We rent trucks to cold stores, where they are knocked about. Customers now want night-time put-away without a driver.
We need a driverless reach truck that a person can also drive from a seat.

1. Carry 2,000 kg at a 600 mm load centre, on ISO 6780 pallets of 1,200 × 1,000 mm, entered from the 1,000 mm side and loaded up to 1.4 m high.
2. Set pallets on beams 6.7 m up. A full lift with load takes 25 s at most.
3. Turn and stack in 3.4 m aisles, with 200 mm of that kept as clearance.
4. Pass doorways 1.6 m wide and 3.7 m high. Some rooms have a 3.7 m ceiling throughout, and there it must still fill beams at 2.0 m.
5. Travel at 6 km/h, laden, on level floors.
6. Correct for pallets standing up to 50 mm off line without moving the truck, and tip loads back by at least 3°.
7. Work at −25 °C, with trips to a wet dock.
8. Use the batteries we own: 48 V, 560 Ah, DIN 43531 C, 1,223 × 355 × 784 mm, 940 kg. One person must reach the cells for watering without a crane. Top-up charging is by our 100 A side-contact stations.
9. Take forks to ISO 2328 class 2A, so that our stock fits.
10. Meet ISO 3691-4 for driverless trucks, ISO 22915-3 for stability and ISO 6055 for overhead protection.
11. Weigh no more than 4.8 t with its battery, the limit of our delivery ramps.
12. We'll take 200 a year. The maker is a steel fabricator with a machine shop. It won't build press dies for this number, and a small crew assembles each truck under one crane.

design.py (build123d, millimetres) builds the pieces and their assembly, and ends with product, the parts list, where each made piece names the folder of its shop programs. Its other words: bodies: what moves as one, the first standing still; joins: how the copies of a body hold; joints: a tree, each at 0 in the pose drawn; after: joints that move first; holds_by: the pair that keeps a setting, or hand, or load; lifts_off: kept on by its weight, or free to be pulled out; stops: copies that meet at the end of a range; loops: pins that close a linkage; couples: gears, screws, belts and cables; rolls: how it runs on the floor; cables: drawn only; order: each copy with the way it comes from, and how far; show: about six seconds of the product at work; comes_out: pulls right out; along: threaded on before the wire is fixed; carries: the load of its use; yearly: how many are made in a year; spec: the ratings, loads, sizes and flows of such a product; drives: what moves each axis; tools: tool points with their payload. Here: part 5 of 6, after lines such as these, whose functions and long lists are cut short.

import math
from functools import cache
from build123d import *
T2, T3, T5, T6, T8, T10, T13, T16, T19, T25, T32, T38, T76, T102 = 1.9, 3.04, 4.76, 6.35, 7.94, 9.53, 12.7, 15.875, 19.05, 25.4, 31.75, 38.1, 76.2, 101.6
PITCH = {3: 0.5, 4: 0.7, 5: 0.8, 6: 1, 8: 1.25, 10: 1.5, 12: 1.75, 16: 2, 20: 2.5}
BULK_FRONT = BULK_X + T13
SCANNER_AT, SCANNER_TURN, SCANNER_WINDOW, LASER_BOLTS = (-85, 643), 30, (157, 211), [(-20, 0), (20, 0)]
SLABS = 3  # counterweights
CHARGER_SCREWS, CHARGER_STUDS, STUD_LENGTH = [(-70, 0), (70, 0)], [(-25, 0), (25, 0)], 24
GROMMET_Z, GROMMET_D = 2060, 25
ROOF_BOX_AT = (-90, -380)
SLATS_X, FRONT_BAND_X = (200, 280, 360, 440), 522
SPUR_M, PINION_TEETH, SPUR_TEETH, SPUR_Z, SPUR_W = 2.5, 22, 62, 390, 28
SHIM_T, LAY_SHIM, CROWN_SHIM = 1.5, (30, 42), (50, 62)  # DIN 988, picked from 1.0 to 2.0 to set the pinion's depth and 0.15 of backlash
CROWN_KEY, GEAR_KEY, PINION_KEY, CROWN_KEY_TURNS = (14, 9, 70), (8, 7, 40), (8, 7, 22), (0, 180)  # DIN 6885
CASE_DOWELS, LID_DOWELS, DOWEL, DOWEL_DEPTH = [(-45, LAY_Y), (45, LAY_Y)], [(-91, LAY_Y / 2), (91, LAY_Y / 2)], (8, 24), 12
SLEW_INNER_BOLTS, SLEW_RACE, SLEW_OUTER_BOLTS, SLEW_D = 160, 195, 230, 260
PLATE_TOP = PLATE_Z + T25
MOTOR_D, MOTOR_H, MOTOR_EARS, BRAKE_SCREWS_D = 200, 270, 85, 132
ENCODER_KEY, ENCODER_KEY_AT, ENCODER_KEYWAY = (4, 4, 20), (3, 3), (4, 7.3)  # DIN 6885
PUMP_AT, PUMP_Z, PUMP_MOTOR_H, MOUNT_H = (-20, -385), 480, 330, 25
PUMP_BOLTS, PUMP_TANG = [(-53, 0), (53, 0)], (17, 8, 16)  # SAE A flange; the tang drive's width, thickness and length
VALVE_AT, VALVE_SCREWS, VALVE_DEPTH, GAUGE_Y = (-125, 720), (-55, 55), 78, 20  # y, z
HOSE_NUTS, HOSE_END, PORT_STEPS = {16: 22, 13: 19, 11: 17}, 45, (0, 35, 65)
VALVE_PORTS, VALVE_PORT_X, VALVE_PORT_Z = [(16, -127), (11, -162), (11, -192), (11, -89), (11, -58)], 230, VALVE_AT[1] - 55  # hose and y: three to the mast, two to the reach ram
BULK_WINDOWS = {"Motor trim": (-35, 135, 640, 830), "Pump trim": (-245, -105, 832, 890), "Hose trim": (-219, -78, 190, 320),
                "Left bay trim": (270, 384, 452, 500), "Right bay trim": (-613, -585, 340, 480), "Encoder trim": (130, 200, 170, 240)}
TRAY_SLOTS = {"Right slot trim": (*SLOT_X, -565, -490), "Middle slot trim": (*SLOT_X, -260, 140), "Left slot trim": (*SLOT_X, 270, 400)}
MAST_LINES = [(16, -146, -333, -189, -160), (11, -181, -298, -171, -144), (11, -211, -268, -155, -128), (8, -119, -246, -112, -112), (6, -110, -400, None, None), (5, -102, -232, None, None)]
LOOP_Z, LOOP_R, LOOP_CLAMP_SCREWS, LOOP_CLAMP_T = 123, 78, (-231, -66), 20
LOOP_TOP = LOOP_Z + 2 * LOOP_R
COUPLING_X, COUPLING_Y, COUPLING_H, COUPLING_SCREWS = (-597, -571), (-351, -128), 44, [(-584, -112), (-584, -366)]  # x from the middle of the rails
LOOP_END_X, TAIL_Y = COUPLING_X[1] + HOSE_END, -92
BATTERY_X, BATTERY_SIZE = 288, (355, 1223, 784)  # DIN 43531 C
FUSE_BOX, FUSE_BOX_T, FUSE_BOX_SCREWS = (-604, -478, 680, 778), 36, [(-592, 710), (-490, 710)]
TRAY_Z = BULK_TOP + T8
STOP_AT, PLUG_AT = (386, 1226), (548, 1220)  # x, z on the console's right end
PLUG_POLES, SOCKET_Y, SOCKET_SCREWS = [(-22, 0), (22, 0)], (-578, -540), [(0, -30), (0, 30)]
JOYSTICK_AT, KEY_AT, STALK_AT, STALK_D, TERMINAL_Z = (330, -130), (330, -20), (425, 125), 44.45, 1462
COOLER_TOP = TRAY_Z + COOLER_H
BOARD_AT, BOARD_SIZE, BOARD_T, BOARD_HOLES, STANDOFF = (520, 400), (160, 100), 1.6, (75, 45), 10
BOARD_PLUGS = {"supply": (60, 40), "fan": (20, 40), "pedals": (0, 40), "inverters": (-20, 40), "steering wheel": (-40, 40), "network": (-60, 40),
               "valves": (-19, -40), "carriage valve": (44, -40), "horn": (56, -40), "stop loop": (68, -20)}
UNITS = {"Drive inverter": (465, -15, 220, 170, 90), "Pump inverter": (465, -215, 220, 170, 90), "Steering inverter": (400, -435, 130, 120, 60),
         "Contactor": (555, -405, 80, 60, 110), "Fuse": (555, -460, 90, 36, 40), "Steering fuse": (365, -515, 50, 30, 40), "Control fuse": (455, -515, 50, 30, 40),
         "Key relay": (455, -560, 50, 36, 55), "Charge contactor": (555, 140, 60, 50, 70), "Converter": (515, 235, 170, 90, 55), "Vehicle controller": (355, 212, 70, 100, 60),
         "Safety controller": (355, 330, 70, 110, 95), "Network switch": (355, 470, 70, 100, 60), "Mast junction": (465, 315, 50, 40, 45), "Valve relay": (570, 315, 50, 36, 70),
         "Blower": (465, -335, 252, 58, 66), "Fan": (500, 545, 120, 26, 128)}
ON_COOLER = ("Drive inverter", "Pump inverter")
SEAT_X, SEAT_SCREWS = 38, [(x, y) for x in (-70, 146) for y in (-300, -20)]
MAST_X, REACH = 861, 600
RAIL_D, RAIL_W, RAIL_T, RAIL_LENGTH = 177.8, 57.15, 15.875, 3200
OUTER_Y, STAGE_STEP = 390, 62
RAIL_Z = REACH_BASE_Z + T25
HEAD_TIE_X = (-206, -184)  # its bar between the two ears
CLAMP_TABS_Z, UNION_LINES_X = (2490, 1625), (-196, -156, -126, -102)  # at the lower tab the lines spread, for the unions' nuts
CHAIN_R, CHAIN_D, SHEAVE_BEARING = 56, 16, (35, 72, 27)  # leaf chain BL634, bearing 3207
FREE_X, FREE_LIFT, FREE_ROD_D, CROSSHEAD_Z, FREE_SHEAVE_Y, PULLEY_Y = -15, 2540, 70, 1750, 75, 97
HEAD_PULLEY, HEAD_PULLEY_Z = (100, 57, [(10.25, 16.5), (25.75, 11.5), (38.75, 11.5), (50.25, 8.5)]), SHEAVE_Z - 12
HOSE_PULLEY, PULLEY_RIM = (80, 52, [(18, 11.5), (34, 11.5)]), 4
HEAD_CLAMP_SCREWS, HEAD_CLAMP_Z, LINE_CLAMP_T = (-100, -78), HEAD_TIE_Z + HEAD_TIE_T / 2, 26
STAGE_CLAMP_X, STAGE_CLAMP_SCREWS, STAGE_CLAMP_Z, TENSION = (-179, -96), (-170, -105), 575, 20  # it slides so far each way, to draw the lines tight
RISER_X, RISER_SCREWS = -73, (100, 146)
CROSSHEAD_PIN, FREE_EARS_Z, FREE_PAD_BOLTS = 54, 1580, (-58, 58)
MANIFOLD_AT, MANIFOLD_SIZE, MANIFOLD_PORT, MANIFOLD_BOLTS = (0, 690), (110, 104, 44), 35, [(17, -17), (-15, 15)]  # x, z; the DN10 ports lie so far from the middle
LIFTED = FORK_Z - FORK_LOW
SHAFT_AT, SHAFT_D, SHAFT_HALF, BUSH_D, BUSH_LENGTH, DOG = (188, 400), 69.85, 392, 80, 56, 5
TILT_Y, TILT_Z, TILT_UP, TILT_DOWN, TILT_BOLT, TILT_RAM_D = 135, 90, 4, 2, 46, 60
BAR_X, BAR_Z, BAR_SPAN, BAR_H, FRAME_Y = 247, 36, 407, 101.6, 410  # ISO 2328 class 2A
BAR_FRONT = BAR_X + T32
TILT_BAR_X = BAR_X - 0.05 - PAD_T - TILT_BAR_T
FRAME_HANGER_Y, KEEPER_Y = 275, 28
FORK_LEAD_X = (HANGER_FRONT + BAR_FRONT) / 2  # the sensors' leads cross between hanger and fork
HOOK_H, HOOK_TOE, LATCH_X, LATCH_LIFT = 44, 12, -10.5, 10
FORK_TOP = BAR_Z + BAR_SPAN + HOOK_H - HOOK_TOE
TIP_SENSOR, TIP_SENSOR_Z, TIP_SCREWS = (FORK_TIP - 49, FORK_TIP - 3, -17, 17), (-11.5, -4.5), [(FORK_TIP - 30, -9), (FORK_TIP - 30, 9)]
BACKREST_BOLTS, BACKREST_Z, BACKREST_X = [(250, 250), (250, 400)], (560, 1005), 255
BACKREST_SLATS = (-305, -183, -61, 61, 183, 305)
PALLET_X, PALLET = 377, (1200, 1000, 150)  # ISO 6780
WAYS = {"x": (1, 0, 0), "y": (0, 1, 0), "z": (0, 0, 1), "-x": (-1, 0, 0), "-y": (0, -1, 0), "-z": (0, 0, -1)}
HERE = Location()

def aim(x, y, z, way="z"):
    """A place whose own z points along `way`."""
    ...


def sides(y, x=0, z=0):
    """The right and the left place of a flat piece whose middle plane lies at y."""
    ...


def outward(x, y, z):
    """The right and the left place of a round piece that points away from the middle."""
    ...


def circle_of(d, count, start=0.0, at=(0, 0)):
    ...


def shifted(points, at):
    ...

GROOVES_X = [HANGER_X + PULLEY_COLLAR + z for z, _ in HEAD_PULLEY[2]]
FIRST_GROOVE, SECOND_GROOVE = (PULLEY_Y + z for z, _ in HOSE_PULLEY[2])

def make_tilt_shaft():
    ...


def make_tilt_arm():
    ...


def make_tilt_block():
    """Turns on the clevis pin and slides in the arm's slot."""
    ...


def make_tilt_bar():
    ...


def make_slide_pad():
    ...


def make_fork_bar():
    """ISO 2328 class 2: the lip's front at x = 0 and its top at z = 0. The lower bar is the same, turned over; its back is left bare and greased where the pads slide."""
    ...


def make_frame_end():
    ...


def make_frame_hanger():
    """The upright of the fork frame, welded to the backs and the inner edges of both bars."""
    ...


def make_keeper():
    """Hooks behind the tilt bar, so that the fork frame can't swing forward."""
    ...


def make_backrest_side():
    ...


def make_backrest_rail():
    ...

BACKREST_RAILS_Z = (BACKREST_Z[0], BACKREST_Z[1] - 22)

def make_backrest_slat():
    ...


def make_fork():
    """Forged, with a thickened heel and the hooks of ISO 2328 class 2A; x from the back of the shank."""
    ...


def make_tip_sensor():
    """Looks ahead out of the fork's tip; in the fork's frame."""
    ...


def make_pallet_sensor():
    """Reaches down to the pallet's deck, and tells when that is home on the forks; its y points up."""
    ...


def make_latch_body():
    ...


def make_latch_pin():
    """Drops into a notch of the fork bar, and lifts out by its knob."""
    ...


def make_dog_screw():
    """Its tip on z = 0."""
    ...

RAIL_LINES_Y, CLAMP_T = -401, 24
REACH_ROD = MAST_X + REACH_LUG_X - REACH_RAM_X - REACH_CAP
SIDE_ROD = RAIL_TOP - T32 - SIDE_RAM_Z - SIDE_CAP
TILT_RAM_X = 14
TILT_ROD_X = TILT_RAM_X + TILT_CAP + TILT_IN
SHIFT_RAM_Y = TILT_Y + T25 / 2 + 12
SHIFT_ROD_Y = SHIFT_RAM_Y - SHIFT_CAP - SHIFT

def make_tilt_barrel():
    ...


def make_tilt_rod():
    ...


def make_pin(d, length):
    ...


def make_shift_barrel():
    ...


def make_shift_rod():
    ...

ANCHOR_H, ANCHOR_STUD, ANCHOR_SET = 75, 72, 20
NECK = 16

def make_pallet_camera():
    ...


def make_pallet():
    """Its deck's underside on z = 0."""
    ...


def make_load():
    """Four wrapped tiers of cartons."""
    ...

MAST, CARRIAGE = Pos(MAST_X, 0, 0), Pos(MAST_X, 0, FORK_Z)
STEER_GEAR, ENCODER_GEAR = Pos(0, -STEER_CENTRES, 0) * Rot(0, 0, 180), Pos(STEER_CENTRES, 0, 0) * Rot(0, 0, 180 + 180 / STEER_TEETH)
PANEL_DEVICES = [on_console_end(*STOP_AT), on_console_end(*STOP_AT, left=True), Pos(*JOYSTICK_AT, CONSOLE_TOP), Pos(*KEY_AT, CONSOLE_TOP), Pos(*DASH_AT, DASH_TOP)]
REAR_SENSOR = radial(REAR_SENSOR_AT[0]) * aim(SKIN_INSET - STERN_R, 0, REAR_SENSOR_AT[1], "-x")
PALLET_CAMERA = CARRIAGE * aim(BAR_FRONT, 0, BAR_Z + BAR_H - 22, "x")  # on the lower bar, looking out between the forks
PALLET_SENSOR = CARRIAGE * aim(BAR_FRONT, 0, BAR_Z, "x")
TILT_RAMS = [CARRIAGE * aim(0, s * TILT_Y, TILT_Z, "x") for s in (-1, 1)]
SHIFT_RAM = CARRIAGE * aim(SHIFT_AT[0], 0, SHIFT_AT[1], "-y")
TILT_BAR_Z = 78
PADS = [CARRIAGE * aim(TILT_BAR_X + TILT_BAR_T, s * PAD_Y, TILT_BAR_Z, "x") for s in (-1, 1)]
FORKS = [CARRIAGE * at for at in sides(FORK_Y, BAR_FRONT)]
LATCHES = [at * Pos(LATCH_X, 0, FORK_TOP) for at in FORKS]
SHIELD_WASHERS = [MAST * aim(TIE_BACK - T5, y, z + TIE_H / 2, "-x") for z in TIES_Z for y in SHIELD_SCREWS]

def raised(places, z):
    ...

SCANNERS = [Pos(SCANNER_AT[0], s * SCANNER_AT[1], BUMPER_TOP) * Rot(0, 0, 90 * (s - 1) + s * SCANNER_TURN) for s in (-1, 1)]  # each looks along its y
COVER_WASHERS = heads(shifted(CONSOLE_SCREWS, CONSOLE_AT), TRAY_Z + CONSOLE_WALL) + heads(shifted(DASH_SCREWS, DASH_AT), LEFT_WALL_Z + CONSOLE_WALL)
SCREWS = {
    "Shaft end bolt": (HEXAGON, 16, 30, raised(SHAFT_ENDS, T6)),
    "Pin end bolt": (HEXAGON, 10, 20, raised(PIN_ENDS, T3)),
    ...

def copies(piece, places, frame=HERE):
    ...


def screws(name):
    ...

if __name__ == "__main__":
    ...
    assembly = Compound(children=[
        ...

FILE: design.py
        *copies(make_tilt_barrel(), raised(TILT_RAMS, TILT_RAM_X)),  # Tilt barrel
        *copies(make_tilt_rod(), raised(TILT_RAMS, TILT_ROD_X)),  # Tilt rod
        *copies(make_pin(20, 50), outward(SHAFT_AT[0], TILT_Y - 25, TILT_Z), CARRIAGE),  # Clevis pin
        CARRIAGE * aim(SHAFT_AT[0], 0, SHAFT_AT[1], "y") * make_tilt_shaft(),  # Tilt shaft-1
        *copies(make_tilt_arm(), sides(TILT_Y), CARRIAGE),  # Tilt arm
        *copies(make_dog_screw(), sides(TILT_Y, SHAFT_AT[0], SHAFT_AT[1] + SHAFT_D / 2 - DOG), CARRIAGE),  # Arm set screw
        *copies(make_tilt_block(), sides(TILT_Y, SHAFT_AT[0], TILT_Z), CARRIAGE),  # Tilt block
        CARRIAGE * Pos(TILT_BAR_X, 0, TILT_BAR_Z) * make_tilt_bar(),  # Tilt bar-1
        *copies(make_slide_pad(), PADS),  # Slide pad
        SHIFT_RAM * Pos(0, 0, -SHIFT_RAM_Y) * make_shift_barrel(),  # Shift barrel-1
        SHIFT_RAM * Pos(0, 0, -SHIFT_ROD_Y) * make_shift_rod(),  # Shift rod-1
        *copies(make_fork_bar(), [Pos(BAR_FRONT, 0, BAR_Z + BAR_SPAN), Pos(BAR_FRONT, 0, BAR_Z) * Rot(180, 0, 0)], CARRIAGE),  # Fork bar
        *copies(make_frame_end(), sides(FRAME_Y + T19 / 2), CARRIAGE),  # Frame end
        *copies(make_frame_hanger(), sides(FRAME_HANGER_Y + T25 / 2), CARRIAGE),  # Frame hanger
        *copies(make_keeper(), sides(KEEPER_Y), CARRIAGE),  # Keeper
        PALLET_CAMERA * make_pallet_camera(),  # Pallet camera-1
        PALLET_SENSOR * make_pallet_sensor(),  # Pallet sensor-1
        *copies(make_fork(), FORKS),  # Fork
        *copies(make_tip_sensor(), FORKS),  # Tip sensor
        *copies(make_latch_body(), LATCHES),  # Latch body
        *copies(make_latch_pin(), LATCHES),  # Latch pin
        *copies(make_backrest_side(), sides(FRAME_Y + T19 + T10 / 2), CARRIAGE),  # Backrest side
        *copies(make_backrest_rail(), [Pos(BACKREST_X, 0, z) for z in BACKREST_RAILS_Z], CARRIAGE),  # Backrest rail
        *copies(make_backrest_slat(), [Pos(BACKREST_X, y, 0) for y in BACKREST_SLATS], CARRIAGE),  # Backrest slat
        CARRIAGE * Pos(PALLET_X, 0, 0) * make_pallet(),  # Pallet-1
        CARRIAGE * Pos(PALLET_X, 0, 25) * make_load(),  # Load-1
        *screws("Shaft end bolt"),  # Shaft end bolt
        *screws("Pin end bolt"),  # Pin end bolt
        *screws("Hub cap screw"),  # Hub cap screw
        *screws("Foot bolt"),  # Foot bolt
        *screws("Bumper bolt"),  # Bumper bolt
        *screws("Scanner screw"),  # Scanner screw
        *screws("Front scanner screw"),  # Front scanner screw
        *screws("Charger screw"),  # Charger screw
        *screws("Floor screw"),  # Floor screw
        *screws("Pedal screw"),  # Pedal screw
        *screws("Seat screw"),  # Seat screw
        *screws("Seal screw"),  # Seal screw
        *screws("Cover screw"),  # Cover screw
        *screws("Oil plug"),  # Oil plug
        *screws("Level plug"),  # Level plug
        *screws("Case bolt"),  # Case bolt
        *screws("Lid screw"),  # Lid screw
        *screws("Ring gear bolt"),  # Ring gear bolt
        *screws("Slewing bolt"),  # Slewing bolt
        *screws("Wheel bolt"),  # Wheel bolt
        *screws("Motor bolt"),  # Motor bolt
        *screws("Brake screw"),  # Brake screw
        *screws("Steering motor screw"),  # Steering motor screw
        *screws("Encoder screw"),  # Encoder screw
        *screws("Pinion set screw"),  # Pinion set screw
        *screws("Drive plate bolt"),  # Drive plate bolt
        *screws("Pump screw"),  # Pump screw
        *screws("Mount screw"),  # Mount screw
        *screws("Strap screw"),  # Strap screw
        *screws("Valve bolt"),  # Valve bolt
        *screws("Reach ram bolt"),  # Reach ram bolt
        *screws("Socket screw"),  # Socket screw
        *screws("Unit screw"),  # Unit screw
        *screws("Inverter screw"),  # Inverter screw
        *screws("Board screw"),  # Board screw
        *screws("Console screw"),  # Console screw
        *screws("Terminal set screw"),  # Terminal set screw
        *screws("Lamp screw"),  # Lamp screw
        *screws("Reach stop screw"),  # Reach stop screw
        *screws("Reach rod bolt"),  # Reach rod bolt
        *screws("Mast bolt"),  # Mast bolt
        *screws("Side ram bolt"),  # Side ram bolt
        *screws("Rod head bolt"),  # Rod head bolt
        *screws("Free ram bolt"),  # Free ram bolt
        *screws("Anchor block bolt"),  # Anchor block bolt
        *screws("Crosshead set screw"),  # Crosshead set screw
        *screws("Clamp screw"),  # Clamp screw
        *screws("Loop clamp screw"),  # Loop clamp screw
        *screws("Coupling screw"),  # Coupling screw
        *screws("Lift encoder screw"),  # Lift encoder screw
        *screws("Head clamp screw"),  # Head clamp screw
        *screws("Stage clamp screw"),  # Stage clamp screw
        *screws("Riser clamp screw"),  # Riser clamp screw
        *screws("Hose keeper screw"),  # Hose keeper screw
        *screws("Battery fuse screw"),  # Battery fuse screw
        *screws("Lead clip screw"),  # Lead clip screw
        *screws("Lock sensor screw"),  # Lock sensor screw
        *screws("Tip sensor screw"),  # Tip sensor screw
        *screws("Pallet sensor screw"),  # Pallet sensor screw
        *screws("Top stop screw"),  # Top stop screw
        *screws("Shield screw"),  # Shield screw
        *screws("Manifold bolt"),  # Manifold bolt
        *screws("Tilt ram bolt"),  # Tilt ram bolt
        *screws("Carriage box bolt"),  # Carriage box bolt
        *screws("Roof box bolt"),  # Roof box bolt
        *screws("Pad screw"),  # Pad screw
        *screws("Shift ram bolt"),  # Shift ram bolt
        *screws("Shift rod bolt"),  # Shift rod bolt
        *screws("Camera screw"),  # Camera screw
        *screws("Backrest bolt"),  # Backrest bolt
    ])

# ---------------------------------------------------------------- parts list
S235, S355, IRON, C45, ALLOY, GEAR_STEEL = "mild steel S235", "structural steel S355NL", "cast iron", "steel C45", "alloy steel 42CrMo4", "case-hardening steel 16MnCr5"
BLACK, RED, GREY, BRIGHT, ZINC, PLASTIC, RUBBER = "#1b1b1f paint", "#d8233f paint", "dark grey paint", "steel", "zinc steel", "#1d1d21 plastic", "black rubber"


def made(count, material, finish=BLACK, **more):
    return count, {"material": material, "finish": finish, **more}


def bought(count, what, grams, finish=BRIGHT, *threads, **more):
    return count, {"bought": what, "grams": grams, "finish": finish, **({"threads": list(threads)} if threads else {}), **more}


def thread(d, start, end, male=False, pitch=None):
    return {"male": male, "d": d, "pitch": pitch or PITCH[d], "from": start, "to": end}


def threads_z(d, z0, z1, points=((0, 0),), male=False):
    return [thread(d, (x, y, z0), (x, y, z1), male) for x, y in points]


def bearing(name, count, what, grams):
    return {f"{name} inner": bought(count, what, 0.45 * grams), f"{name} outer": bought(count, what, 0.55 * grams)}


def cylinder(name, count, what, grams, barrel_threads=(), rod_threads=()):
    return {f"{name} barrel": bought(count, what, grams[0], BLACK, *barrel_threads), f"{name} rod": bought(count, what, grams[1], "chrome", *rod_threads)}


NECK_THREAD, FOOT_THREAD, STUD_THREAD = thread(22, (0, 0, 0), (0, 0, -NECK), True, 1.5), threads_z(8, 0, 16)[0], threads_z(8, 0, -12, male=True)[0]
DRIVE_MOTOR, BRAKE = "AC induction motor 48 V 7 kW with sensor bearing", "spring-applied brake 24 V 60 Nm"
PUMP_MOTOR, GEAR_PUMP = "AC induction motor 48 V 12.5 kW with sensor bearing", "hydraulic gear pump 18 cm3, 25 MPa"
BEVEL_SET, SLEWING = "lapped spiral bevel gear pair 7:47", "four-point slewing bearing 126 x 260 x 40"
GEARMOTOR, ENCODER, TILLER = "geared AC servo motor 48 V 0.6 kW, 50:1", "absolute encoder CANopen 24 V, keyed shaft", "steering wheel with sensor 24 V"
LATCH = "spring-loaded index plunger M16, pin 10, with knob"
UNIT_LOAD = "cartons, stretch-wrapped onto a plastic pallet 1200 x 1000"
PARTS = {
    "Bulkhead": made(1, S355), "Bulkhead bar": made(1, S355), "Leg plate": made(2, S355), "Right leg shell": made(1, S235), "Left leg shell": made(1, S235), "Reach channel": made(2, S355),
    "Fender": made(2, S235), "Axle": made(2, S355, BRIGHT), "Rib": made(2, S355), "Sole": made(2, S235), "Counterweight": made(SLABS, S235), "Sole weight": made(2, S235), "Skirt": made(1, S235),
    "Pillar": made(1, S355, RED), "Left wall": made(1, S355, RED, inside=BLACK), "Side panel": made(2, S235, RED), "Front post": made(2, S235),
    "Cradle": made(1, S235), "Cradle runner": made(2, S235), "Cradle lip": made(2, S235), "Cradle weight": made(1, S235), "Battery pin": made(1, C45, ZINC), "Socket bracket": made(1, S235),
    "Tray": made(1, S235), "Stalk": made(1, S235), "Dash shelf": made(1, S355), "Ledge": made(4, S235), "Pump bracket": made(2, S235),
    "Post": made(1, S355), "Cross beam": made(1, S355), "Side beam": made(2, S355), "Floor plate": made(1, S235, GREY), "Bumper": made(1, S235), "Foot": made(2, S235),
    "Load hub": made(2, IRON), "Axle spacer": made(2, S235, BRIGHT), "Hub cap": made(2, S235), "Large washer": made(3, S235, ZINC), "Small washer": made(7, S235, ZINC),
    "Left post": made(1, S355), "Roof band": made(1, S355, RED), "Roof plate": made(1, S355), "Roof slat": made(len(SLATS_X), S355), "Front band": made(1, S355, RED),
    "Hood": made(1, S235), "Seat deck": made(1, S235), "Console": made(1, "ABS", PLASTIC), "Dash": made(1, "ABS", PLASTIC),
    "Heat sink": made(1, "aluminium 6063-T6", "aluminium"), "Valve board": made(1, "FR4", "green"), "Tank": made(1, "HDPE", "white plastic"), "Tank strap": made(1, S235, ZINC),
    "Bevel case": made(1, IRON, GREY), "Spur case": made(1, IRON, GREY), "Case lid": made(1, S355, GREY), "Case cover": made(1, S235, GREY), "Seal carrier": made(1, S235, BRIGHT),
    "Wheel shaft": made(1, ALLOY, BRIGHT), "Drive rim": made(1, IRON), "Spur wheel": made(1, GEAR_STEEL, BRIGHT), "Motor pinion": made(1, GEAR_STEEL, BRIGHT),
    "Ring gear": made(1, ALLOY, BRIGHT), "Steering pinion": made(1, ALLOY, BRIGHT), "Encoder pinion": made(1, C45, BRIGHT), "Drive plate": made(1, S355),
    "Reach base": made(1, S355), "Reach side": made(2, S355), "Reach lug": made(1, S355), "Roller stub": made(16, S355, BRIGHT),
    "Outer rail": made(2, S355), "Stage rail": made(4, S355), "Mast pad": made(2, S355), "Mast shim": made(2, S235, ZINC), "Mast cheek": made(2, S355), "Head plate": made(2, S355), "Head bar": made(2, S355),
    "Tie gusset": made(4, S355), "Clamp tab": made(2, S235), "Outer tie": made(2, S355), "Head tie": made(1, S355), "Foot tie": made(1, S355), "Foot gusset": made(2, S355), "Mast shield": made(1, "PC", "#26282c clear"),
    "Middle foot": made(1, S355), "Middle head": made(1, S355), "Sheave hanger": made(1, S355), "Sheave pin": made(2, S355, BRIGHT), "Pulley pin": made(1, S355, BRIGHT),
    "Sheave": made(4, C45, ZINC), "Head pulley": made(1, "acetal (POM)", PLASTIC), "Hose pulley": made(2, "acetal (POM)", PLASTIC), "Inner tie": made(3, S355), "Inner foot": made(1, S355), "Anchor block": made(2, S355),
    "Crosshead": made(1, S355), "Crosshead pin": made(1, ALLOY, BRIGHT), "Pulley spacer": made(2, S235, ZINC), "Hose bracket": made(1, S235), "Hose keeper": made(1, S235, ZINC), "Keeper pin": made(2, S235),
    "Carriage cheek": made(2, S355), "Cross plate": made(1, S355), "Carriage tie": made(1, S355), "Chain lug": made(1, S355), "Bush": made(4, "phosphor bronze", "bronze"),
    "Tilt shaft": made(1, "hardened shaft steel", "chrome"), "Tilt arm": made(2, S355), "Tilt bar": made(1, S355), "Tilt block": made(2, "phosphor bronze", "bronze"), "Slide pad": made(2, "acetal (POM)", "white plastic"),
    "Fork bar": made(2, S355), "Frame end": made(2, S355), "Frame hanger": made(2, S355), "Keeper": made(2, S355),
    "Backrest side": made(2, S235), "Backrest rail": made(2, S235), "Backrest slat": made(len(BACKREST_SLATS), S235),

    "Fork": bought(2, "forged fork ISO 2328 2A 120 x 40 x 1150 with sensor pocket, quenched and tempered, proof tested to ISO 2330 for 1250 kg at 600", 58000, BLACK, *threads_z(16, FORK_TOP, FORK_TOP - 22, [(LATCH_X, 0)])),
    "Tip sensor": bought(2, "fork-tip photoelectric sensor 24 V with test input, range 300", 40, PLASTIC, *threads_z(4, *TIP_SENSOR_Z[::-1], TIP_SCREWS)),
    "Pallet sensor": bought(1, "pallet-in-place photoelectric sensor 24 V with test input", 120, PLASTIC),
    "Latch body": bought(2, LATCH, 35, ZINC, *threads_z(16, 0, -20, male=True)), "Latch pin": bought(2, LATCH, 50, ZINC),
    "Track roller": bought(4, "stud track roller 35 x 18, M16, sealed", 170, BRIGHT, *threads_z(16, 0, -24, male=True)),
    "Grease nipple": bought(4, "grease nipple DIN 71412 A M6", 3, ZINC, *threads_z(6, 0, -5, male=True)),
    "Safety edge": bought(1, "safety contact edge 24 V, self-adhesive", 700, RUBBER, material="rubber"),
    "Load tyre": bought(2, "polyurethane tyre 310 x 100", 3100, "#efeadb plastic"),
    "Drive tyre": bought(1, "polyurethane tyre 343 x 114", 4400, "#c98a52 plastic"),
    **bearing("Load bearing", 4, "ball bearing 6310-2RS", 1080), **bearing("Sheave bearing", 4, "ball bearing 3207-2RS", 440),
    **bearing("Wheel bearing", 1, "double-row taper roller bearing 50 x 90 x 60", 1450), **bearing("Lay bearing", 1, "double-row taper roller bearing 30 x 62 x 50", 650),
    **bearing("Steady bearing", 1, "ball bearing 6306-2RS", 350),
    "Slewing inner": bought(1, SLEWING, 4300), "Slewing outer": bought(1, SLEWING, 6300, BRIGHT, *threads_z(10, 40, 5, circle_of(SLEW_OUTER_BOLTS, 8, 22.5))),
    "Reach roller": bought(4, "combined roller bearing 120.3, sealed, side roller adjustable", 2150), "Mast roller": bought(12, "combined roller bearing 145.7, sealed, side roller adjustable", 3700),
    "Oil seal": bought(1, "radial shaft seal 60 x 80 x 8 NBR", 25, RUBBER, material="rubber NBR"),
    "Lay shaft": bought(1, BEVEL_SET, 850, BRIGHT, *threads_z(10, SPUR_Z + SPUR_W - 0.5, SPUR_Z + SPUR_W - 20.5)), "Crown wheel": bought(1, BEVEL_SET, 3700),
    **{name: bought(2, "parallel key DIN 6885 A {} x {} x {}".format(*size), round(0.0074 * math.prod(size))) for name, size in (("Crown key", CROWN_KEY), ("Gear key", GEAR_KEY), ("Rotor key", PINION_KEY))},
    "Encoder key": bought(1, "parallel key DIN 6885 A {} x {} x {}".format(*ENCODER_KEY), 2),
    "Sealing ring": bought(1, "sealing ring DIN 7603 A 12 x 18, copper", 2, "copper"), "Breather": bought(1, "gearbox breather M12", 20, "brass", *threads_z(12, 0, -10, male=True)),
    **{name: bought(1, "shim ring DIN 988 {} x {} x {}".format(*size, SHIM_T), 10) for name, size in (("Pinion shim", LAY_SHIM), ("Crown shim", CROWN_SHIM))},
    "Drive stator": bought(1, DRIVE_MOTOR, 32000, "aluminium", *threads_z(8, MOTOR_H, MOTOR_H - 16, circle_of(BRAKE_SCREWS_D, 3))),
    "Drive rotor": bought(1, DRIVE_MOTOR, 13000, BRIGHT, *threads_z(10, SPUR_Z + 0.5 - PLATE_TOP, SPUR_Z + 20.5 - PLATE_TOP)),
    "Brake magnet": bought(1, BRAKE, 5600, ZINC), "Brake disc": bought(1, BRAKE, 600),
    "Steering motor": bought(1, GEARMOTOR, 10500, "aluminium"), "Steering output": bought(1, GEARMOTOR, 600),
    "Encoder body": bought(1, ENCODER, 330, "aluminium"), "Encoder shaft": bought(1, ENCODER, 70),
    "Pump stator": bought(1, PUMP_MOTOR, 39000, "aluminium", *threads_z(10, 0, 18, PUMP_BOLTS)), "Pump rotor": bought(1, PUMP_MOTOR, 17000),
    "Pump body": bought(1, GEAR_PUMP, 3500, "aluminium"), "Pump shaft": bought(1, GEAR_PUMP, 700),
    "Rubber mount": bought(4, "rubber mount 40 x 25 M8", 80, RUBBER, *threads_z(8, 0, -8, male=True), *threads_z(8, MOUNT_H, MOUNT_H - 11)),
    "Valve block": bought(1, "proportional valve block, 4 sections, 24 V coils, seat valve for lift, load-holding valves for reach, relief 18 MPa", 12000, ZINC,
                          *[thread(12, (0, y, 0), (-20, y, 0)) for y in VALVE_SCREWS], thread(12, (-VALVE_DEPTH, GAUGE_Y, 0), (14 - VALVE_DEPTH, GAUGE_Y, 0))),
    "Pressure sensor": bought(1, "two-channel pressure sensor 25 MPa, 24 V", 90, BRIGHT, *threads_z(12, 0, -12, male=True)),
    "Filter head": bought(1, "tank-top return filter 10 micron with down pipe", 900, "aluminium"), "Filler cap": bought(1, "breather filler cap with neck and dipstick", 140, PLASTIC),
    "Suction fitting": bought(1, "push-in tank fitting 25 with NBR sleeve", 70, ZINC),
    **cylinder("Reach", 1, "hydraulic cylinder 50/32 x 600", (8500, 4700), rod_threads=threads_z(16, REACH_ROD, REACH_ROD - 30)),
    **cylinder("Side", 2, "hydraulic lift cylinder 50 x 2480 with burst valve", (27000, 32000), threads_z(16, 0, 24), threads_z(16, SIDE_ROD, SIDE_ROD - 30)),
    **cylinder("Free", 1, "hydraulic lift cylinder 70 x 1270 with burst valve", (23000, 24000), threads_z(16, 0, 24)),
    **cylinder("Tilt", 2, "double-acting hydraulic cylinder 50/28 x 33 with clevis and position sensor", (1900, 1200)),
    **cylinder("Shift", 1, "hydraulic cylinder 50/25 x 120 with position sensor", (4800, 1900), rod_threads=threads_z(12, SHIFT_ROD_Y + FRAME_Y, SHIFT_ROD_Y + FRAME_Y - 26)),
    "Arm set screw": bought(2, "dog-point set screw ISO 4028 M12x25", 16, "blackened steel", *threads_z(12, DOG + 1, 25, male=True)),
    "Clevis pin": (2, {"bought": "ISO2338 20x50"}), "Dowel": (4, {"bought": f"ISO2338 {DOWEL[0]}x{DOWEL[1]}"}),
    "Chain anchor": bought(8, "leaf chain anchor M16 for BL634", 340, ZINC, *threads_z(16, -ANCHOR_STUD, ANCHOR_SET, male=True)),
    "Anchor nut": (8, {"bought": "ISO4032 M16"}), "Lock nut": (8, {"bought": "ISO4035 M16"}), "Stage clamp nut": (2, {"bought": "ISO4032 M6"}),
    "Manifold": bought(1, "hose coupling block, 4 ways, with 24 degree cone ends", 3700, BLACK),
    "Carriage valve": bought(1, "selector valve 24 V with load-holding valves on all four ports", 2400, BLACK, *threads_z(10, 0, 18)),
    "Junction box": bought(2, "sensor junction box M12, 8 ways", 400, PLASTIC, *threads_z(10, 0, 18)),
    "Battery": bought(1, "lead-acid traction battery 48 V 560 Ah, DIN 43531 C", 939000, BLACK, *[thread(6, (BATTERY_SIZE[0], y, z), (BATTERY_SIZE[0] - 10, y, z)) for y, z in FUSE_BOX_SCREWS]),
    "Battery fuse": bought(1, "battery fuse 48 V 630 A in a sealed box with glands", 900, PLASTIC), "Lead clip": bought(1, "twin cable clamp 2 x 17, PA", 30, PLASTIC),
    "Lock sensor": bought(2, "flat inductive safety sensor 24 V, two channels, flush, range 4", 40, "yellow plastic"),
    "Key relay": bought(1, "relay 48 V 30 A with 48 V coil", 120, "grey plastic"),
    "Drive inverter": bought(1, "AC inverter 48 V 450 A, CAN", 3400, PLASTIC), "Pump inverter": bought(1, "AC inverter 48 V 650 A, CAN", 4100, PLASTIC),
    "Steering inverter": bought(1, "AC steering inverter 48 V 50 A, CAN", 1100, PLASTIC), "Contactor": bought(1, "main contactor 48 V 800 A, 24 V coil", 1900, "grey plastic"),
    "Fuse": bought(1, "fuse 600 A in its holder", 260, "white plastic"), "Converter": bought(1, "isolated converter 48 V to 24 V 500 W, fused, with undervoltage cut-off", 1400, "aluminium"),
    "Safety controller": bought(1, "two-channel safety controller 24 V, CANopen Safety", 500, "yellow plastic"), "Network switch": bought(1, "Ethernet switch 24 V, 8 ports", 400, "blue plastic"),
    "Vehicle controller": bought(1, "vehicle controller 24 V with CANopen and Ethernet", 600, "aluminium"), "Mast junction": bought(1, "junction box for a hybrid cable: power, coil, CAN and Ethernet", 150, PLASTIC),
    "Valve relay": bought(1, "safety relay 24 V 10 A, two force-guided contacts in series", 200, "yellow plastic"),
    "Steering fuse": bought(1, "fuse 50 A in its holder", 60, "white plastic"), "Control fuse": bought(1, "fuse 15 A in its holder", 60, "white plastic"),

    "Charge contactor": bought(1, "charging contactor 48 V 125 A with fuse, 24 V coil", 500, "grey plastic"),
    **{name: bought(1, "edge trim, EPDM, cut to length", round(0.1 * (u1 - u0 + v1 - v0)), RUBBER, material="rubber") for name, (u0, u1, v0, v1) in (BULK_WINDOWS | TRAY_SLOTS).items()},
    "Hose clamp": bought(3, "hose clamp, 4 ways, PP", 60, PLASTIC), "Union clamp": bought(1, "hose clamp, 4 ways, with two straight unions DN6", 220, ZINC),
    "Loop clamp": bought(1, "hose clamp, 6 ways, PP", 60, PLASTIC), "Stage clamp": bought(1, "hose clamp, 4 ways, PA, for two screws", 60, PLASTIC),
    "Head clamp": bought(1, "hose clamp, 4 ways, aluminium, end mounted", 190, "aluminium", *[thread(6, (HEAD_TIE_X[1], y, 0), (HEAD_TIE_X[1] + 16, y, 0)) for y in HEAD_CLAMP_SCREWS]),
    "Riser clamp": bought(1, "hose clamp, 2 ways, PA", 40, PLASTIC), "Cable clamp": bought(1, "cable clamp 8, PA", 40, PLASTIC),
    "Coupling block": bought(1, "hose coupling block, 3 ways, with 24 degree cone ends and cable glands", 2500, ZINC), "Blower": bought(1, "cross-flow blower 24 V 24 W, 120 m3/h", 900, PLASTIC),
    "Fan": bought(1, "fan 24 V 5 W with foot and finger guards", 300, PLASTIC),
    "Standoff": bought(4, "hexagon spacer M3 x 10, male and female", 2, "brass", *threads_z(3, 0, -6, male=True), *threads_z(3, STANDOFF, STANDOFF - 6)),
    "Stop button": bought(2, "emergency stop button 22 mm, two contacts, 24 V", 110, "#e8502c plastic", NECK_THREAD),
    "Battery plug": bought(1, "battery plug 48 V 640 A with handle", 900, "#303036 plastic"),
    "Battery socket": bought(1, "battery socket 48 V 640 A", 800, "#303036 plastic", *[thread(8, (x, SOCKET_Y[1], z), (x, SOCKET_Y[1] - 12, z)) for x, z in SOCKET_SCREWS]),
    "Joystick": bought(1, "joystick CAN 24 V", 260, PLASTIC, NECK_THREAD), "Key switch": bought(1, "key switch 22 mm, off, manual and automatic, with contacts for 48 V and 24 V", 70, ZINC, NECK_THREAD),
    "Tiller base": bought(1, TILLER, 450, PLASTIC, NECK_THREAD), "Hand wheel": bought(1, TILLER, 600, PLASTIC),
    "Rear sensor": bought(1, "ultrasonic sensor 24 V", 90, PLASTIC, NECK_THREAD), "Panel nut": bought(6, "panel nut M22 x 1.5", 10, ZINC, thread(22, (0, 0, 0), (0, 0, 6), pitch=1.5)),
    "Pedal": bought(2, "foot pedal 24 V with two-channel sensor, CANopen Safety", 600, RUBBER, FOOT_THREAD), "Beacon": bought(2, "amber LED beacon 24 V 5 W", 220, "#ffb030 plastic", FOOT_THREAD),
    "Spot lamp": bought(1, "blue LED spot 24 V 10 W", 520, "#2a3fb8 plastic", FOOT_THREAD), "Line lamp": bought(2, "blue LED line lamp 24 V 10 W", 200, "#2a3fb8 plastic", FOOT_THREAD),
    "Navigation laser": bought(1, "navigation lidar 24 V, heated", 1200, PLASTIC, *threads_z(8, 0, 16, LASER_BOLTS)), "Roof camera": bought(1, "3D obstacle camera 24 V with bracket", 700, PLASTIC, FOOT_THREAD),
    "Scanner": bought(4, "safety laser scanner 24 V, 275 degrees", 670, "dark grey plastic", *threads_z(8, 0, 16, LASER_BOLTS)), "Pallet camera": bought(1, "3D pallet camera 24 V", 300, PLASTIC, FOOT_THREAD),
    "Horn": bought(1, "horn 24 V", 280, ZINC, STUD_THREAD), "Wire encoder": bought(1, "draw-wire encoder 1.25 m, CANopen 24 V", 700, "aluminium", STUD_THREAD),
    "Lift encoder": bought(1, "draw-wire encoder 10 m, CANopen Safety 24 V", 2800, "aluminium"), "Ball stud": bought(1, "ball stud DIN 71803 C 10, M6", 10, ZINC, *threads_z(6, 0, -12, male=True)),
    "Terminal": bought(1, "navigation computer with touch screen 24 V 60 W", 5500, PLASTIC, thread(8, (0, -32, 20), (0, -STALK_D / 2, 20)), thread(6, (0, -32, 250), (0, -16, 250))),
    "Radio": bought(1, "Wi-Fi client with antenna 24 V", 350, "white plastic", thread(6, (0, 0, 0), (0, 12, 0), True)),
    "Charging contact": bought(1, "charging contact plate 48 V 100 A, two poles", 750, "copper", *threads_z(8, 0, 12, CHARGER_SCREWS)),
    "Grommet": bought(1, f"cable grommet {GROMMET_D}", 6, RUBBER, material="rubber"),
    **{name: bought(len(places), "large washer ISO 7093, 6.4 x 18", 3, "blackened steel") for name, places in (("Cover washer", COVER_WASHERS), ("Shield washer", SHIELD_WASHERS))},
    "Seat": bought(1, "suspension seat with switch", 19000, "#202024 plastic", *threads_z(8, 0, 18, shifted(SEAT_SCREWS, (-SEAT_X, 0)))),
    "Pallet": bought(1, UNIT_LOAD, 20000, "#2c3a30 plastic", prop=True), "Load": bought(1, UNIT_LOAD, 600000, "#ecb9bd plastic", prop=True),
    **{name: (len(places), {"bought": f"{standard} M{d}x{length}", "finish": "blackened steel"}) for name, (standard, d, length, places) in SCREWS.items()},
}


def named(text):
    """Copies from a list such as "Fork, Rib 1, Roller stub 5-8"; a name without numbers stands for all its copies."""
    found = []
    for item in text.split(", "):
        name, _, numbers = item.rpartition(" ")
        first, _, last = numbers.partition("-")
        if not first.isdigit():
            name, first, last = item, 1, PARTS[item][0]
        found += [f"{name}-{k}" for k in range(int(first), int(last or first) + 1)]
    return found


def join(how, these, those):
    """Copy by copy where both lists are as long; else the longer list is shared out evenly."""
    a, b = named(these), named(those)
    count = max(len(a), len(b))
    return [[a[k * len(a) // count], b[k * len(b) // count], how] for k in range(count)]


def each(how, these, those):
    return [[a, b, how] for a in named(these) for b in named(those)]


# ---------------------------------------------------------------- order of assembly
def put(text, way=None, travel=0, **more):
    return {"put": [text] if text[0] == "@" else named(text), **({"from": WAYS.get(way, way), "travel": travel} if way else {}), **more}


def pair(name, travel, first=1, inside=False):
    """A right and a left copy, each from its own side, or from the middle."""
    return [put(f"{name} {first + k}", way, travel) for k, way in enumerate(("y", "-y") if inside else ("-y", "y"))]


def group(name, steps, way=None, travel=0, **more):
    return [{"group": name, "steps": steps}, put("@" + name, way, travel, **more)]


def screw(text, *then):
    """Screws go in along their own axes; `then` is the way out from there, where it isn't straight."""
    ways = {}
    for copy in named(text):
        name, _, k = copy.rpartition("-")
        _, _, length, places = SCREWS[name]
        way = tuple(round(v, 4) + 0.0 for v in places[int(k) - 1].z_axis.direction)
        ways.setdefault((way, length + 2), []).append(copy)
    return [{"put": names, **({"path": [[v * travel for v in way], *then]} if then else {"from": way, "travel": travel})} for (way, travel), names in ways.items()]


def rollers(first, name, roller):
    return [*pair("Roller stub", 20, first), *pair("Roller stub", 20, first + 2), *pair(name, 40, roller), *pair(name, 40, roller + 2)]


def sheave(k, way):
    rings = f"Sheave bearing inner {k}, Sheave bearing outer {k}"
    return group(f"sheave {k}", [put(f"Sheave {k}"), put(rings, way, 40)], way, 90)


def anchors(first, nut_travel=55):
    steps = [step for k in (first, first + 1) for step in group(f"anchor {k}", [put(f"Chain anchor {k}"), put(f"Lock nut {k}", "-z", 85)], "z", 80)]
    return steps + [put(f"Anchor nut {first}-{first + 1}", "-z", nut_travel)]


def panel_device(text, nut, place):
    way = tuple(place.z_axis.direction)
    return [put(text, way, 60), put(f"Panel nut {nut}", tuple(-v for v in way), 50)]


SIDES = ((1, "-y", "y", "Right"), (2, "y", "-y", "Left"))
FRAME_STEPS = [
    put("Bulkhead"),
    *[step for k, out, back, hand in SIDES for step in group(f"{hand.lower()} leg", [
        put(f"Leg plate {k}"), put(f"Axle {k}", out, 40), put(f"Reach channel {k}", back, 80), put(f"{hand} leg shell", out, 120), put(f"Fender {k}", out, 140)], out, 250)],
    put("Rib", "-x", 100), put("Bulkhead bar", "-x", 60), put("Sole", "-x", 100), put("Sole weight", "-z", 50), *[put(f"Counterweight {k + 1}", "z", 1000 - 100 * k) for k in range(SLABS)],
    put("Pump bracket", "z", 400), put("Skirt", "-x", 450),
    put("Front post", "z", 40), put("Tray", "z", 40), put("Stalk, Socket bracket", "z", 40), *group("pillar", [put("Pillar"), put("Post", "y", 200)], "z", 850),
    put("Left wall", "z", 850), put("Ledge 1, Ledge 3", "-x", 40), put("Ledge 2", "-y", 40), put("Ledge 4", "y", 40), put("Dash shelf", "z", 200), *pair("Side panel", 40), put("Left post", "z", 20),
    put("Cross beam", "x", 120), put("Side beam", "x", 40), put("Roof slat", "z", 100), *group("roof", [put("Roof band"), put("Roof plate, Front band", "z", 100)], "z", 250)]
WHEEL_STEPS = [step for k, out, back, hand in SIDES for step in (
    *group(f"{hand.lower()} wheel", [put(f"Load hub {k}"), put(f"Load tyre {k}", out, 110), put(f"Load bearing inner {2 * k - 1}, Load bearing outer {2 * k - 1}", back, 40),
                                     put(f"Axle spacer {k}", out, 70), put(f"Load bearing inner {2 * k}, Load bearing outer {2 * k}", out, 60)], out, 120),
    put(f"Large washer {k}", out, 40), *screw(f"Shaft end bolt {k}"), put(f"Hub cap {k}", out, 30))] + screw("Hub cap screw")
DRIVE_STEPS = [
    put("Bevel case"), put("Wheel bearing inner, Wheel bearing outer", "-y", 70), *group("seal", [put("Seal carrier"), put("Oil seal", "y", 15)], "-y", 20), *screw("Seal screw"),
    put("Wheel shaft", "-y", 160), put("Crown shim", "y", 110), put("Crown key 1", path=[(8, 0, 0), (0, 110, 0)]), put("Crown key 2", path=[(-8, 0, 0), (0, 110, 0)]),
    *group("lay shaft", [put("Lay shaft"), put("Pinion shim", "z", 130), put("Lay bearing inner, Lay bearing outer", "z", 130), put("Gear key 1", "x", 15)], "z", 130),
    put("Crown wheel", "y", 110), put("Large washer 3", "y", 30), *screw("Shaft end bolt 3"), put("Case cover", "y", 20), put("Sealing ring", "y", 10), *screw("Cover screw, Oil plug"),
    put("Dowel 1-2", "z", 20), put("Spur case", "z", 85), put("Breather", "x", 15), *screw("Case bolt, Level plug"), put("Spur wheel", "z", 95), put("Small washer 6", "z", 20), *screw("Pin end bolt 6"),
    put("Dowel 3-4", "z", 20), put("Case lid", "z", 20), *screw("Lid screw"), put("Ring gear", "z", 20), put("Slewing inner, Slewing outer", "z", 20), *screw("Ring gear bolt"),
    *group("drive wheel", [put("Drive rim"), put("Drive tyre", "-y", 120)], "-y", 180), *screw("Wheel bolt"), put("Drive plate", "z", 20), *screw("Slewing bolt"),
    *group("drive motor", [put("Drive stator, Drive rotor"), put("Steady bearing inner, Steady bearing outer", "-z", 70), put("Rotor key", "y", 15), put("Motor pinion", "-z", 35),
                           put("Small washer 7", "-z", 10), *screw("Pin end bolt 7"), put("Brake magnet, Brake disc", "z", 40), *screw("Brake screw")], "z", 180), *screw("Motor bolt"),
    put("Steering motor, Steering output", "z", 100), *screw("Steering motor screw"), put("Gear key 2", "-x", 15), put("Steering pinion", "-z", 60),
    put("Encoder body, Encoder shaft", "z", 90), *screw("Encoder screw"), put("Encoder key", tuple(ENCODER_GEAR.x_axis.direction), 8), put("Encoder pinion", "-z", 50), *screw("Pinion set screw")]
CARRIAGE_STEPS = [
    put("Cross plate"), put("Chain lug", "-x", 30), *pair("Carriage cheek", 30), put("Carriage tie", "z", 120), *rollers(13, "Mast roller", 9), *pair("Bush", 60, inside=True),
    put("Tilt barrel, Tilt rod", "x", 130), *screw("Tilt ram bolt"), put("Carriage valve, Junction box 1", "-x", 30), *screw("Carriage box bolt"),
    *anchors(7), put("Ball stud", "-y", 15),
    *group("tilt frame", [put("Tilt bar"), put("Tilt arm", "-x", 30), *pair("Tilt block", 30), put("Slide pad", "x", 15), *screw("Pad screw"), put("Shift barrel, Shift rod", "y", 600), *screw("Shift ram bolt")], "x", 120),
    *pair("Clevis pin", 60, inside=True),
    *group("fork frame", [put("Frame end 1"), put("Fork bar", "y", 30), put("Frame end 2", "y", 30), put("Frame hanger, Keeper", "-x", 30), *pair("Bush", 60, 3),
                          put("Pallet camera, Pallet sensor", "x", 20), *screw("Camera screw, Pallet sensor screw")], path=[(0, 0, 30), (150, 0, 0)]),
    put("Tilt shaft", "y", 850), put("Grease nipple", "z", 20), put("Arm set screw", "z", 35), *screw("Shift rod bolt")]
INNER_STEPS = [
    put("Stage rail 3-4"), put("Inner foot", "-x", 140), put("Inner tie", "-x", 30), *rollers(9, "Mast roller", 5), *screw("Top stop screw"),
    put("Free barrel, Free rod", "x", 200), *screw("Free ram bolt, Rod head bolt 3"), *anchors(5), put("Riser clamp, Cable clamp", "x", 20), *screw("Riser clamp screw"),
    *group("crosshead", [put("Crosshead"), put("Crosshead pin", "y", 210), *screw("Crosshead set screw 2"), *sheave(3, "-y"), *sheave(4, "y"), *pair("Pulley spacer", 60),
                         *pair("Hose pulley", 50), *pair("Small washer", 20, 4), *screw("Pin end bolt 4-5"), put("Hose keeper", "z", 20), *screw("Hose keeper screw")], "z", 40), *screw("Crosshead set screw 1")]
MIDDLE_STEPS = [
    put("Stage rail 1-2"), put("Middle foot", "-x", 30),
    *group("middle head", [put("Sheave hanger"), put("Sheave pin, Pulley pin, Keeper pin", "x", 30), put("Middle head", "z", 20)], "-x", 100), *rollers(5, "Mast roller", 1),
    *sheave(1, "x"), *sheave(2, "x"), put("Head pulley", "x", 50), put("Small washer 1-3", "x", 20), *screw("Pin end bolt 1-3"),
    *group("inner stage", INNER_STEPS, "z", RAIL_LENGTH + 20), put("Anchor block 1", "-x", 30),
    *group("left anchor block", [put("Anchor block 2"), put("Hose bracket", "z", 20)], "-x", 30), *screw("Anchor block bolt"), *anchors(3, 30),
    put("Stage clamp", "-y", 20), *screw("Stage clamp screw"), put("Stage clamp nut", "y", 10)]
MAST_STEPS = [
    put("Outer rail"), put("Foot tie, Head tie, Tie gusset, Clamp tab", "-x", 30), put("Outer tie, Foot gusset", "-x", 40), *pair("Head plate", 20), put("Head bar", "-x", 40), *pair("Mast pad", 20), *pair("Mast cheek", 20),
    put("Side barrel, Side rod", "z", 2700), *screw("Side ram bolt"), *anchors(1),
    *group("middle stage", MIDDLE_STEPS, "z", RAIL_LENGTH + 20), *screw("Rod head bolt 1-2"), put("Manifold", "-y", 20), *screw("Manifold bolt"),
    put("Head clamp", "-z", 50), *screw("Head clamp screw"), put("Hose clamp, Union clamp", "-y", 20), *screw("Clamp screw"), put("Mast shield", "-x", 20), put("Shield washer", "-x", 10), *screw("Shield screw"),
    *group("carriage", CARRIAGE_STEPS, "-z", 1720)]
AFT, OVER_TRAY = (-600, 0, 0), ((0, 0, 200), (450, 0, 0))  # what goes under the guard comes in through the doorway, or from the front
ORDER = [
    *FRAME_STEPS, *WHEEL_STEPS, *group("bumper", [put("Bumper"), put("Safety edge", "-x", 400)], "-x", 500), *screw("Bumper bolt"), put("Foot", "-z", 20), *screw("Foot bolt"),
    *[put(f"Scanner {k}", tuple(at.y_axis.direction), 120) for k, at in enumerate(SCANNERS, 1)], *screw("Scanner screw"),
    put("Charging contact", "y", 40), *screw("Charger screw", (0, -260, 0), (0, 0, 300), AFT), put("Horn", "x", 20),
    put("Rear sensor", tuple(REAR_SENSOR.z_axis.direction), 60), put("Panel nut 6", path=[tuple(REAR_SENSOR.z_axis.direction * -13), (0, 0, 300), AFT]), put("Grommet", "y", 15),
    *group("floor", [put("Floor plate"), put("Pedal", "z", 20), *screw("Pedal screw")], path=[(0, 0, 20), (0, -240, 0), (0, 0, 100), AFT]), *screw("Floor screw 1-4", (0, -20, 80), (0, -230, 0), AFT),
    *group("tank", [put("Tank"), put("Filter head", "z", 520), put("Filler cap", "z", 170), put("Suction fitting", "-x", 20)], path=[(0, 0, 780), (0, 250, 0), AFT]),
    put("Tank strap", path=[(-8, 0, 0), (0, 0, 240), (0, 230, 0), AFT]), *screw("Strap screw 1", (0, 0, 135), (0, 40, 0), (0, 0, 100), (0, 300, 0), AFT), *screw("Strap screw 2"),
    *group("drive unit", DRIVE_STEPS, path=[(0, 0, 620), AFT]), *screw("Drive plate bolt", (0, 0, 420), AFT), put("Rubber mount", "z", 20),
    *group("pump unit", [put("Pump stator, Pump rotor"), put("Pump body, Pump shaft", "-z", 30), *screw("Pump screw")], path=[(0, 0, 560), (0, 200, 0), AFT]), *screw("Mount screw", (0, 0, 480), (0, 200, 0), AFT),
    *group("valves", [put("Valve block"), put("Pressure sensor", "-x", 20)], path=[(0, 0, 320), AFT]), *screw("Valve bolt"),
    put(", ".join(BULK_WINDOWS), "x", 20), put(", ".join(TRAY_SLOTS), "z", 15), put("Loop clamp", "x", 20), *screw("Loop clamp screw"),
    put("Lock sensor 1", "z", 20), put("Lock sensor 2", "x", 20), *screw("Lock sensor screw"), put("Wire encoder", "x", 20), put("Reach barrel, Reach rod", "x", 60), *screw("Reach ram bolt"),
    *group("battery", [put("Cradle"), put("Cradle runner, Cradle weight", "-z", 20), put("Cradle lip", "z", 20), *pair("Track roller", 30), *pair("Track roller", 30, 3), put("Battery", "z", 40),
                       put("Battery fuse", "x", 20), *screw("Battery fuse screw")], path=[(REACH, 0, 0), (0, 0, 400)]),
    put("Battery pin", "z", 60), put("Heat sink", "z", 20), put(", ".join(UNITS), "z", 30), *screw("Unit screw, Inverter screw", *OVER_TRAY), put("Battery socket", "-y", 20), *screw("Socket screw"),
    put("Standoff", "z", 10), put("Valve board", "z", 20), *screw("Board screw", *OVER_TRAY),
    *group("console", [put("Console"), *[step for k, name in enumerate(("Stop button 1", "Stop button 2", "Joystick", "Key switch")) for step in panel_device(name, k + 1, PANEL_DEVICES[k])]],
           path=[(0, 0, 420), (450, 0, 0)]), put("Battery plug", "-y", 60), put("Lead clip", "-y", 20), *screw("Lead clip screw"),
    *group("dash", [put("Dash"), *panel_device("Tiller base, Hand wheel", 5, PANEL_DEVICES[4])], "z", 30),
    put("Cover washer 1, Cover washer 3", path=[(0, 0, 10), (0, -100, 0)]), put("Cover washer 2, Cover washer 4-6", path=[(0, 0, 10), (0, 200, 0)]),
    *screw("Console screw 1, Console screw 3", (0, -100, 0)), *screw("Console screw 2, Console screw 4-6", (0, 200, 0)),
    *group("seat", [put("Seat deck"), put("Hood", "-z", 20), put("Seat", "z", 20), *screw("Seat screw")], path=[(0, 0, 370), (0, 230, 0), AFT]),
    *screw("Floor screw 5", (0, 250, 0), AFT), *screw("Floor screw 6", (0, 0, 60), (80, 0, 0), (0, -100, 0)), *screw("Floor screw 7", (0, 0, 60), (0, -100, 0)),
    *group("terminal", [put("Terminal"), put("Radio", "-y", 20)], "z", 50), *screw("Terminal set screw"), put("Roof camera", path=[(20, 0, 0), (0, 150, 0), (0, 0, -150), (500, 0, 0)]),
    put("Beacon, Spot lamp, Navigation laser", "z", 20), *pair("Line lamp", 20), put("Junction box 2", path=[(0, 0, -200), (0, 100, 0), AFT]),
    *screw("Lamp screw 1-5", (0, 0, -200), (0, 60, 0), AFT), *screw("Lamp screw 6-8, Roof box bolt"),
    *group("reach carriage", [put("Reach base"), put("Reach side, Reach lug", "z", 20), put("Lift encoder, Scanner 3-4, Coupling block", "z", 20), *screw("Front scanner screw, Coupling screw, Lift encoder screw"),
                              *rollers(1, "Reach roller", 1)], "x", 1450), *screw("Reach rod bolt, Reach stop screw"),
    *group("mast", MAST_STEPS, "z", 400), put("Mast shim", "x", 260), *screw("Mast bolt"), *pair("Fork", 230), put("Tip sensor", "-z", 15), *screw("Tip sensor screw"), put("Latch body, Latch pin", "z", 50),
    *group("backrest", [put("Backrest rail 1"), put("Backrest slat", "z", 20), put("Backrest rail 2", "z", 20), *pair("Backrest side", 20)], "z", 450), *screw("Backrest bolt"),
    put("Pallet, Load", "x", 1200)]


# ---------------------------------------------------------------- cables, hoses and chains
def run(body, d, *corners, frame=HERE, bend=4):
    """Points with their directions along straight runs, whose corners are bent to `bend` diameters where there is room."""
    points = [(frame * Pos(*c)).position for c in corners]
    legs = [b - a for a, b in zip(points, points[1:])]
    ways = [leg.normalized() for leg in legs]
    wants = [0, *(bend * d * math.tan(math.radians(a.get_angle(b)) / 2) for a, b in zip(ways, ways[1:])), 0]
    room = [min(1, 0.96 * leg.length / max(wants[k] + wants[k + 1], 1e-6)) for k, leg in enumerate(legs)]
    through = [(points[0], ways[0])]
    for k in range(1, len(legs)):
        back = wants[k] * min(room[k - 1], room[k])
        through += [(points[k] - ways[k - 1] * back, ways[k - 1]), (points[k] + ways[k] * back, ways[k])]
    return [[body, [round(v, 1) for v in p], [round(v, 3) for v in way]] for p, way in through + [(points[-1], ways[-1])]]


def over(body, middle, across, r=CHAIN_R):
    """Up, over a sheave toward `across`, and down."""
    middle, across, up = (MAST * Pos(*middle)).position, Vector(WAYS[across]), Vector(0, 0, 1)
    return [[body, tuple(middle + p * r), tuple(way)] for p, way in ((-across, up), (up, across), (across, -up))]


def cable(d, finish, *runs):
    return {"d": d, "finish": finish, "through": [point for part in runs for point in part]}


def wire(d, *corners, finish=RUBBER, body="frame", frame=HERE):
    return cable(d, finish, run(body, d, *corners, frame=frame))


def post_of(name, k):
    """The top of a boxed unit's terminal."""
    x, y, length, _, high = UNITS[name]
    count = 5 if "inverter" in name else 2
    return x + (k - (count - 1) / 2) * length / (count + 0.5), y, (COOLER_TOP if name in ON_COOLER else TRAY_Z) + high


def plug_of(name, dx=0):
    x, y, _, width, high = UNITS[name]
    return x + dx, y + width / 2 - 17, (COOLER_TOP if name in ON_COOLER else TRAY_Z) + high - 2


def board_plug(name):
    return *shifted([BOARD_PLUGS[name]], BOARD_AT)[0], TRAY_Z + STANDOFF + BOARD_T + 10


def arch(d, a, b, z, finish=RUBBER):
    return wire(d, a, (*a[:2], z), (*b[:2], z), b, finish=finish)


def beside(d, a, b, x, z, finish=RUBBER):
    """From one terminal to another, along the console's front or rear wall."""
    return wire(d, a, (*a[:2], z), (x, a[1], z), (x, b[1], z), (*b[:2], z), b, finish=finish)


CHASE_X = (BULK_FRONT + BATTERY_X) / 2


def down_chase(d, start, over_z, y, z, *corners, finish=RUBBER, via=()):
    """From a terminal in the console, down behind the battery, and through the bulkhead at y and z."""
    return wire(d, start, *[(*point[:2], over_z) for point in (start, *via)], (CHASE_X, y, over_z), (CHASE_X, y, z), *corners, finish=finish)


def rising(body, at, way="z"):
    return [[body, tuple((at * Pos(0, 0, ANCHOR_H)).position), WAYS[way]]]


ORANGE, PLUS, LINKS = "orange rubber", "red rubber", "blackened steel"
SOCKET_POSTS = [(PLUG_AT[0] + x, sum(SOCKET_Y) / 2, PLUG_AT[1] + 55) for x, _ in PLUG_POLES]
CROSSHEAD_AXIS = CROSSHEAD_Z + LIFTED / 2 + CROSSHEAD_PIN
# The first three lines to the mast are hoses: y on the crosshead
MAST_HOSES = (None, -FIRST_GROOVE, -SECOND_GROOVE)
RISER_Y, ARCH_Y, BASE_LINES_Z = -406, -452, RAIL_Z + 10
MANIFOLD_Y = -OUTER_Y - T19 - MANIFOLD_SIZE[2] / 2
MANIFOLD_ENDS = [size / 2 + HOSE_END for size in MANIFOLD_SIZE[:2]]


def from_valve(k):
    """A hose's first two corners, down from its ferrule."""
    return [(VALVE_PORT_X, VALVE_PORTS[k][1], VALVE_PORT_Z - HOSE_END - drop) for drop in (0, 30)]


def to_mast(k, *corners):
    """From the motor bay through the bulkhead, and round the rolling loop under the battery back to the coupling block."""
    (d, y, *_), block_x = MAST_LINES[k], MAST_X + LOOP_END_X
    bend_x, back = block_x + REACH / 2, BULK_FRONT - 3 - 4 * d
    loop = [((bend_x, y, LOOP_TOP), "x"), ((bend_x + LOOP_R, y, LOOP_Z + LOOP_R), "-z"), ((bend_x, y, LOOP_Z), "-x")]
    return (run("frame", d, *corners, (227, y, 500), (back, y, 400), (back, y, LOOP_TOP), (BULK_FRONT + LOOP_CLAMP_T, y, LOOP_TOP))
            + [["frame", point, WAYS[way]] for point, way in loop] + [["reach", (block_x, y, LOOP_Z), WAYS["-x"]]])


def turned_back(k, *corners):
    """A cable's way through the coupling block's lug, up, across over the hoses' nuts, and forward again."""
    (d, y, out, *_), x, z = MAST_LINES[k], COUPLING_X[1] + 6, LOOP_Z + 50 + 10 * (k - 3)
    return run("reach", d, (LOOP_END_X - 5, y, LOOP_Z), (x, y, LOOP_Z), (x, y, z), (x, out, z), (-520, out, z), (-470, out, BASE_LINES_Z), *corners, frame=MAST, bend=3)


def up_mast(k, top_y, *corners):
    """Up behind the right rail, from the head clamp over the head pulley to the stage clamp, and on to the free-lift ram, or through a riser clamp and over the crosshead to the carriage."""
    (d, *_, side_x), r, x, z, front = MAST_LINES[k], HEAD_PULLEY[0], GROOVES_X[k], 2660 + 18 * k, FREE_X + HOSE_PULLEY[0]
    spread = [(u, RAIL_LINES_Y, CLAMP_TABS_Z[1] + dz) for u, dz in ((side_x, -300), (UNION_LINES_X[k], -110), (UNION_LINES_X[k], 110), (side_x, 300))]
    climb = run("reach", d, *corners, (side_x, RAIL_LINES_Y, 980), *spread, (side_x, RAIL_LINES_Y, z - 130), (-192, -405, z), (-192, 30 * (3 - k) - r, z + 60),
                (x, -r, 2880), (x, -r, 3000), frame=MAST)
    climb += over("middle", (x, 0, HEAD_PULLEY_Z), "y", r)
    down = (x, r, STAGE_CLAMP_Z + 35), (x, r, (445, 490, 470, 510)[k])
    if top_y is None:
        return climb + run("inner", d, *down, (FREE_X - 42, 16, down[1][2]), frame=MAST)
    return (climb + run("inner", d, *down, (RISER_X, top_y, down[1][2]), (RISER_X, top_y, 1520), frame=MAST, bend=6)
            + over("crosshead", (FREE_X, top_y, CROSSHEAD_AXIS), "x", HOSE_PULLEY[0]) + run("carriage", d, (front, top_y, 330), (front, top_y, 243), frame=CARRIAGE))


def mast_hoses(k, top_y):
    """One hose to the coupling block, one from there up and in an arch to the manifold, and one up the mast."""
    (d, _, out, x, side_x), lane, top = MAST_LINES[k], RISER_Y + 16 * k, 905 - 18 * k
    end, z = MANIFOLD_AT[0] + MANIFOLD_PORT - PORT_STEPS[k], MANIFOLD_AT[1] - MANIFOLD_PORT + PORT_STEPS[k]
    riser = run("reach", d, (LOOP_END_X, out, LOOP_Z), (-480, out, LOOP_Z), (-340, lane, BASE_LINES_Z), (x, lane, BASE_LINES_Z), (x, RISER_Y, 250), (x, RISER_Y, 440), (x, ARCH_Y, 600),
                (x, ARCH_Y, top), (end, MANIFOLD_Y, top), (end, MANIFOLD_Y, MANIFOLD_AT[1] + MANIFOLD_ENDS[1]), frame=MAST, bend=6)
    onward = (MANIFOLD_AT[0] - MANIFOLD_ENDS[0], MANIFOLD_Y, z), (side_x - 22, MANIFOLD_Y, z), (side_x - 22, MANIFOLD_Y, 800)
    return [cable(d, RUBBER, to_mast(k, *from_valve(k))), cable(d, RUBBER, riser), cable(d, RUBBER, up_mast(k, top_y, *onward))]


def behind_valves(k, start, over_z, x):
    """From the console through the upper window, down beside the valve block, and across under it to the cable's lane."""
    y, back, lane = -219 - 10 * (k - 3), 208 - 10 * (k - 3), MAST_LINES[k][1]
    return (start, (*start[:2], over_z), (x, start[1], over_z), (x, y, over_z), (CHASE_X, y, over_z), (CHASE_X, y, 872), (222, y, 872), (222, y, 700), (back, y, 640), (back, y, 595), (back, lane, 595),
            (227, lane, 550))


def into_left_bay(d, start, over_z, y, z, *corners, **more):
    """Down the chase, and back between the counterweights and the floor to over the first corner."""
    return down_chase(d, start, over_z, y, z, (corners[0][0], y, z), *corners, **more)


def into_right_bay(d, start, over_z, x, y, z, *corners):
    """Along the console's rear wall, down the right slot, and through the window beside the tank."""
    return wire(d, start, (*start[:2], over_z + 40), (x, 300, over_z + 40), (x, 150, over_z), (x, y + 50, over_z), (CHASE_X, y, over_z), (CHASE_X, y, z), *corners)


def scanner_lead(k):
    """Down behind a rear scanner, and into its back."""
    return [tuple((SCANNERS[k] * Pos(0, y, z)).position) for y, z in ((-80, 344), (-80, 29), (-40, 29))]


def roof_wire(dx, *corners):
    return wire(5, (ROOF_BOX_AT[0] + dx, ROOF_BOX_AT[1] + 38, 2135), (ROOF_BOX_AT[0] + dx, ROOF_BOX_AT[1] + 80, 2135), *corners)


def under_beam(y):
    """Forward under the guard's cross beam."""
    return (-60, y, 2083), (60, y, 2083)


def in_carriage(d, *corners):
    return wire(d, *corners, body="carriage", frame=CARRIAGE)


def from_fork_frame(k, *corners):
    """A sensor's lead, on over the shift ram to the carriage's box; it has slack for tilt, side shift and the forks' setting."""
    x, y, z = 52 + 10 * k, 32 + 10 * k, 353 + 7 * k
    return run("shift", 4, *corners, (FORK_LEAD_X, y, 320), (200, y, 320), frame=CARRIAGE) + run("carriage", 4, (125, 95 + 7 * k, z), (x, 160, z), (x, 160, 243), frame=CARRIAGE)
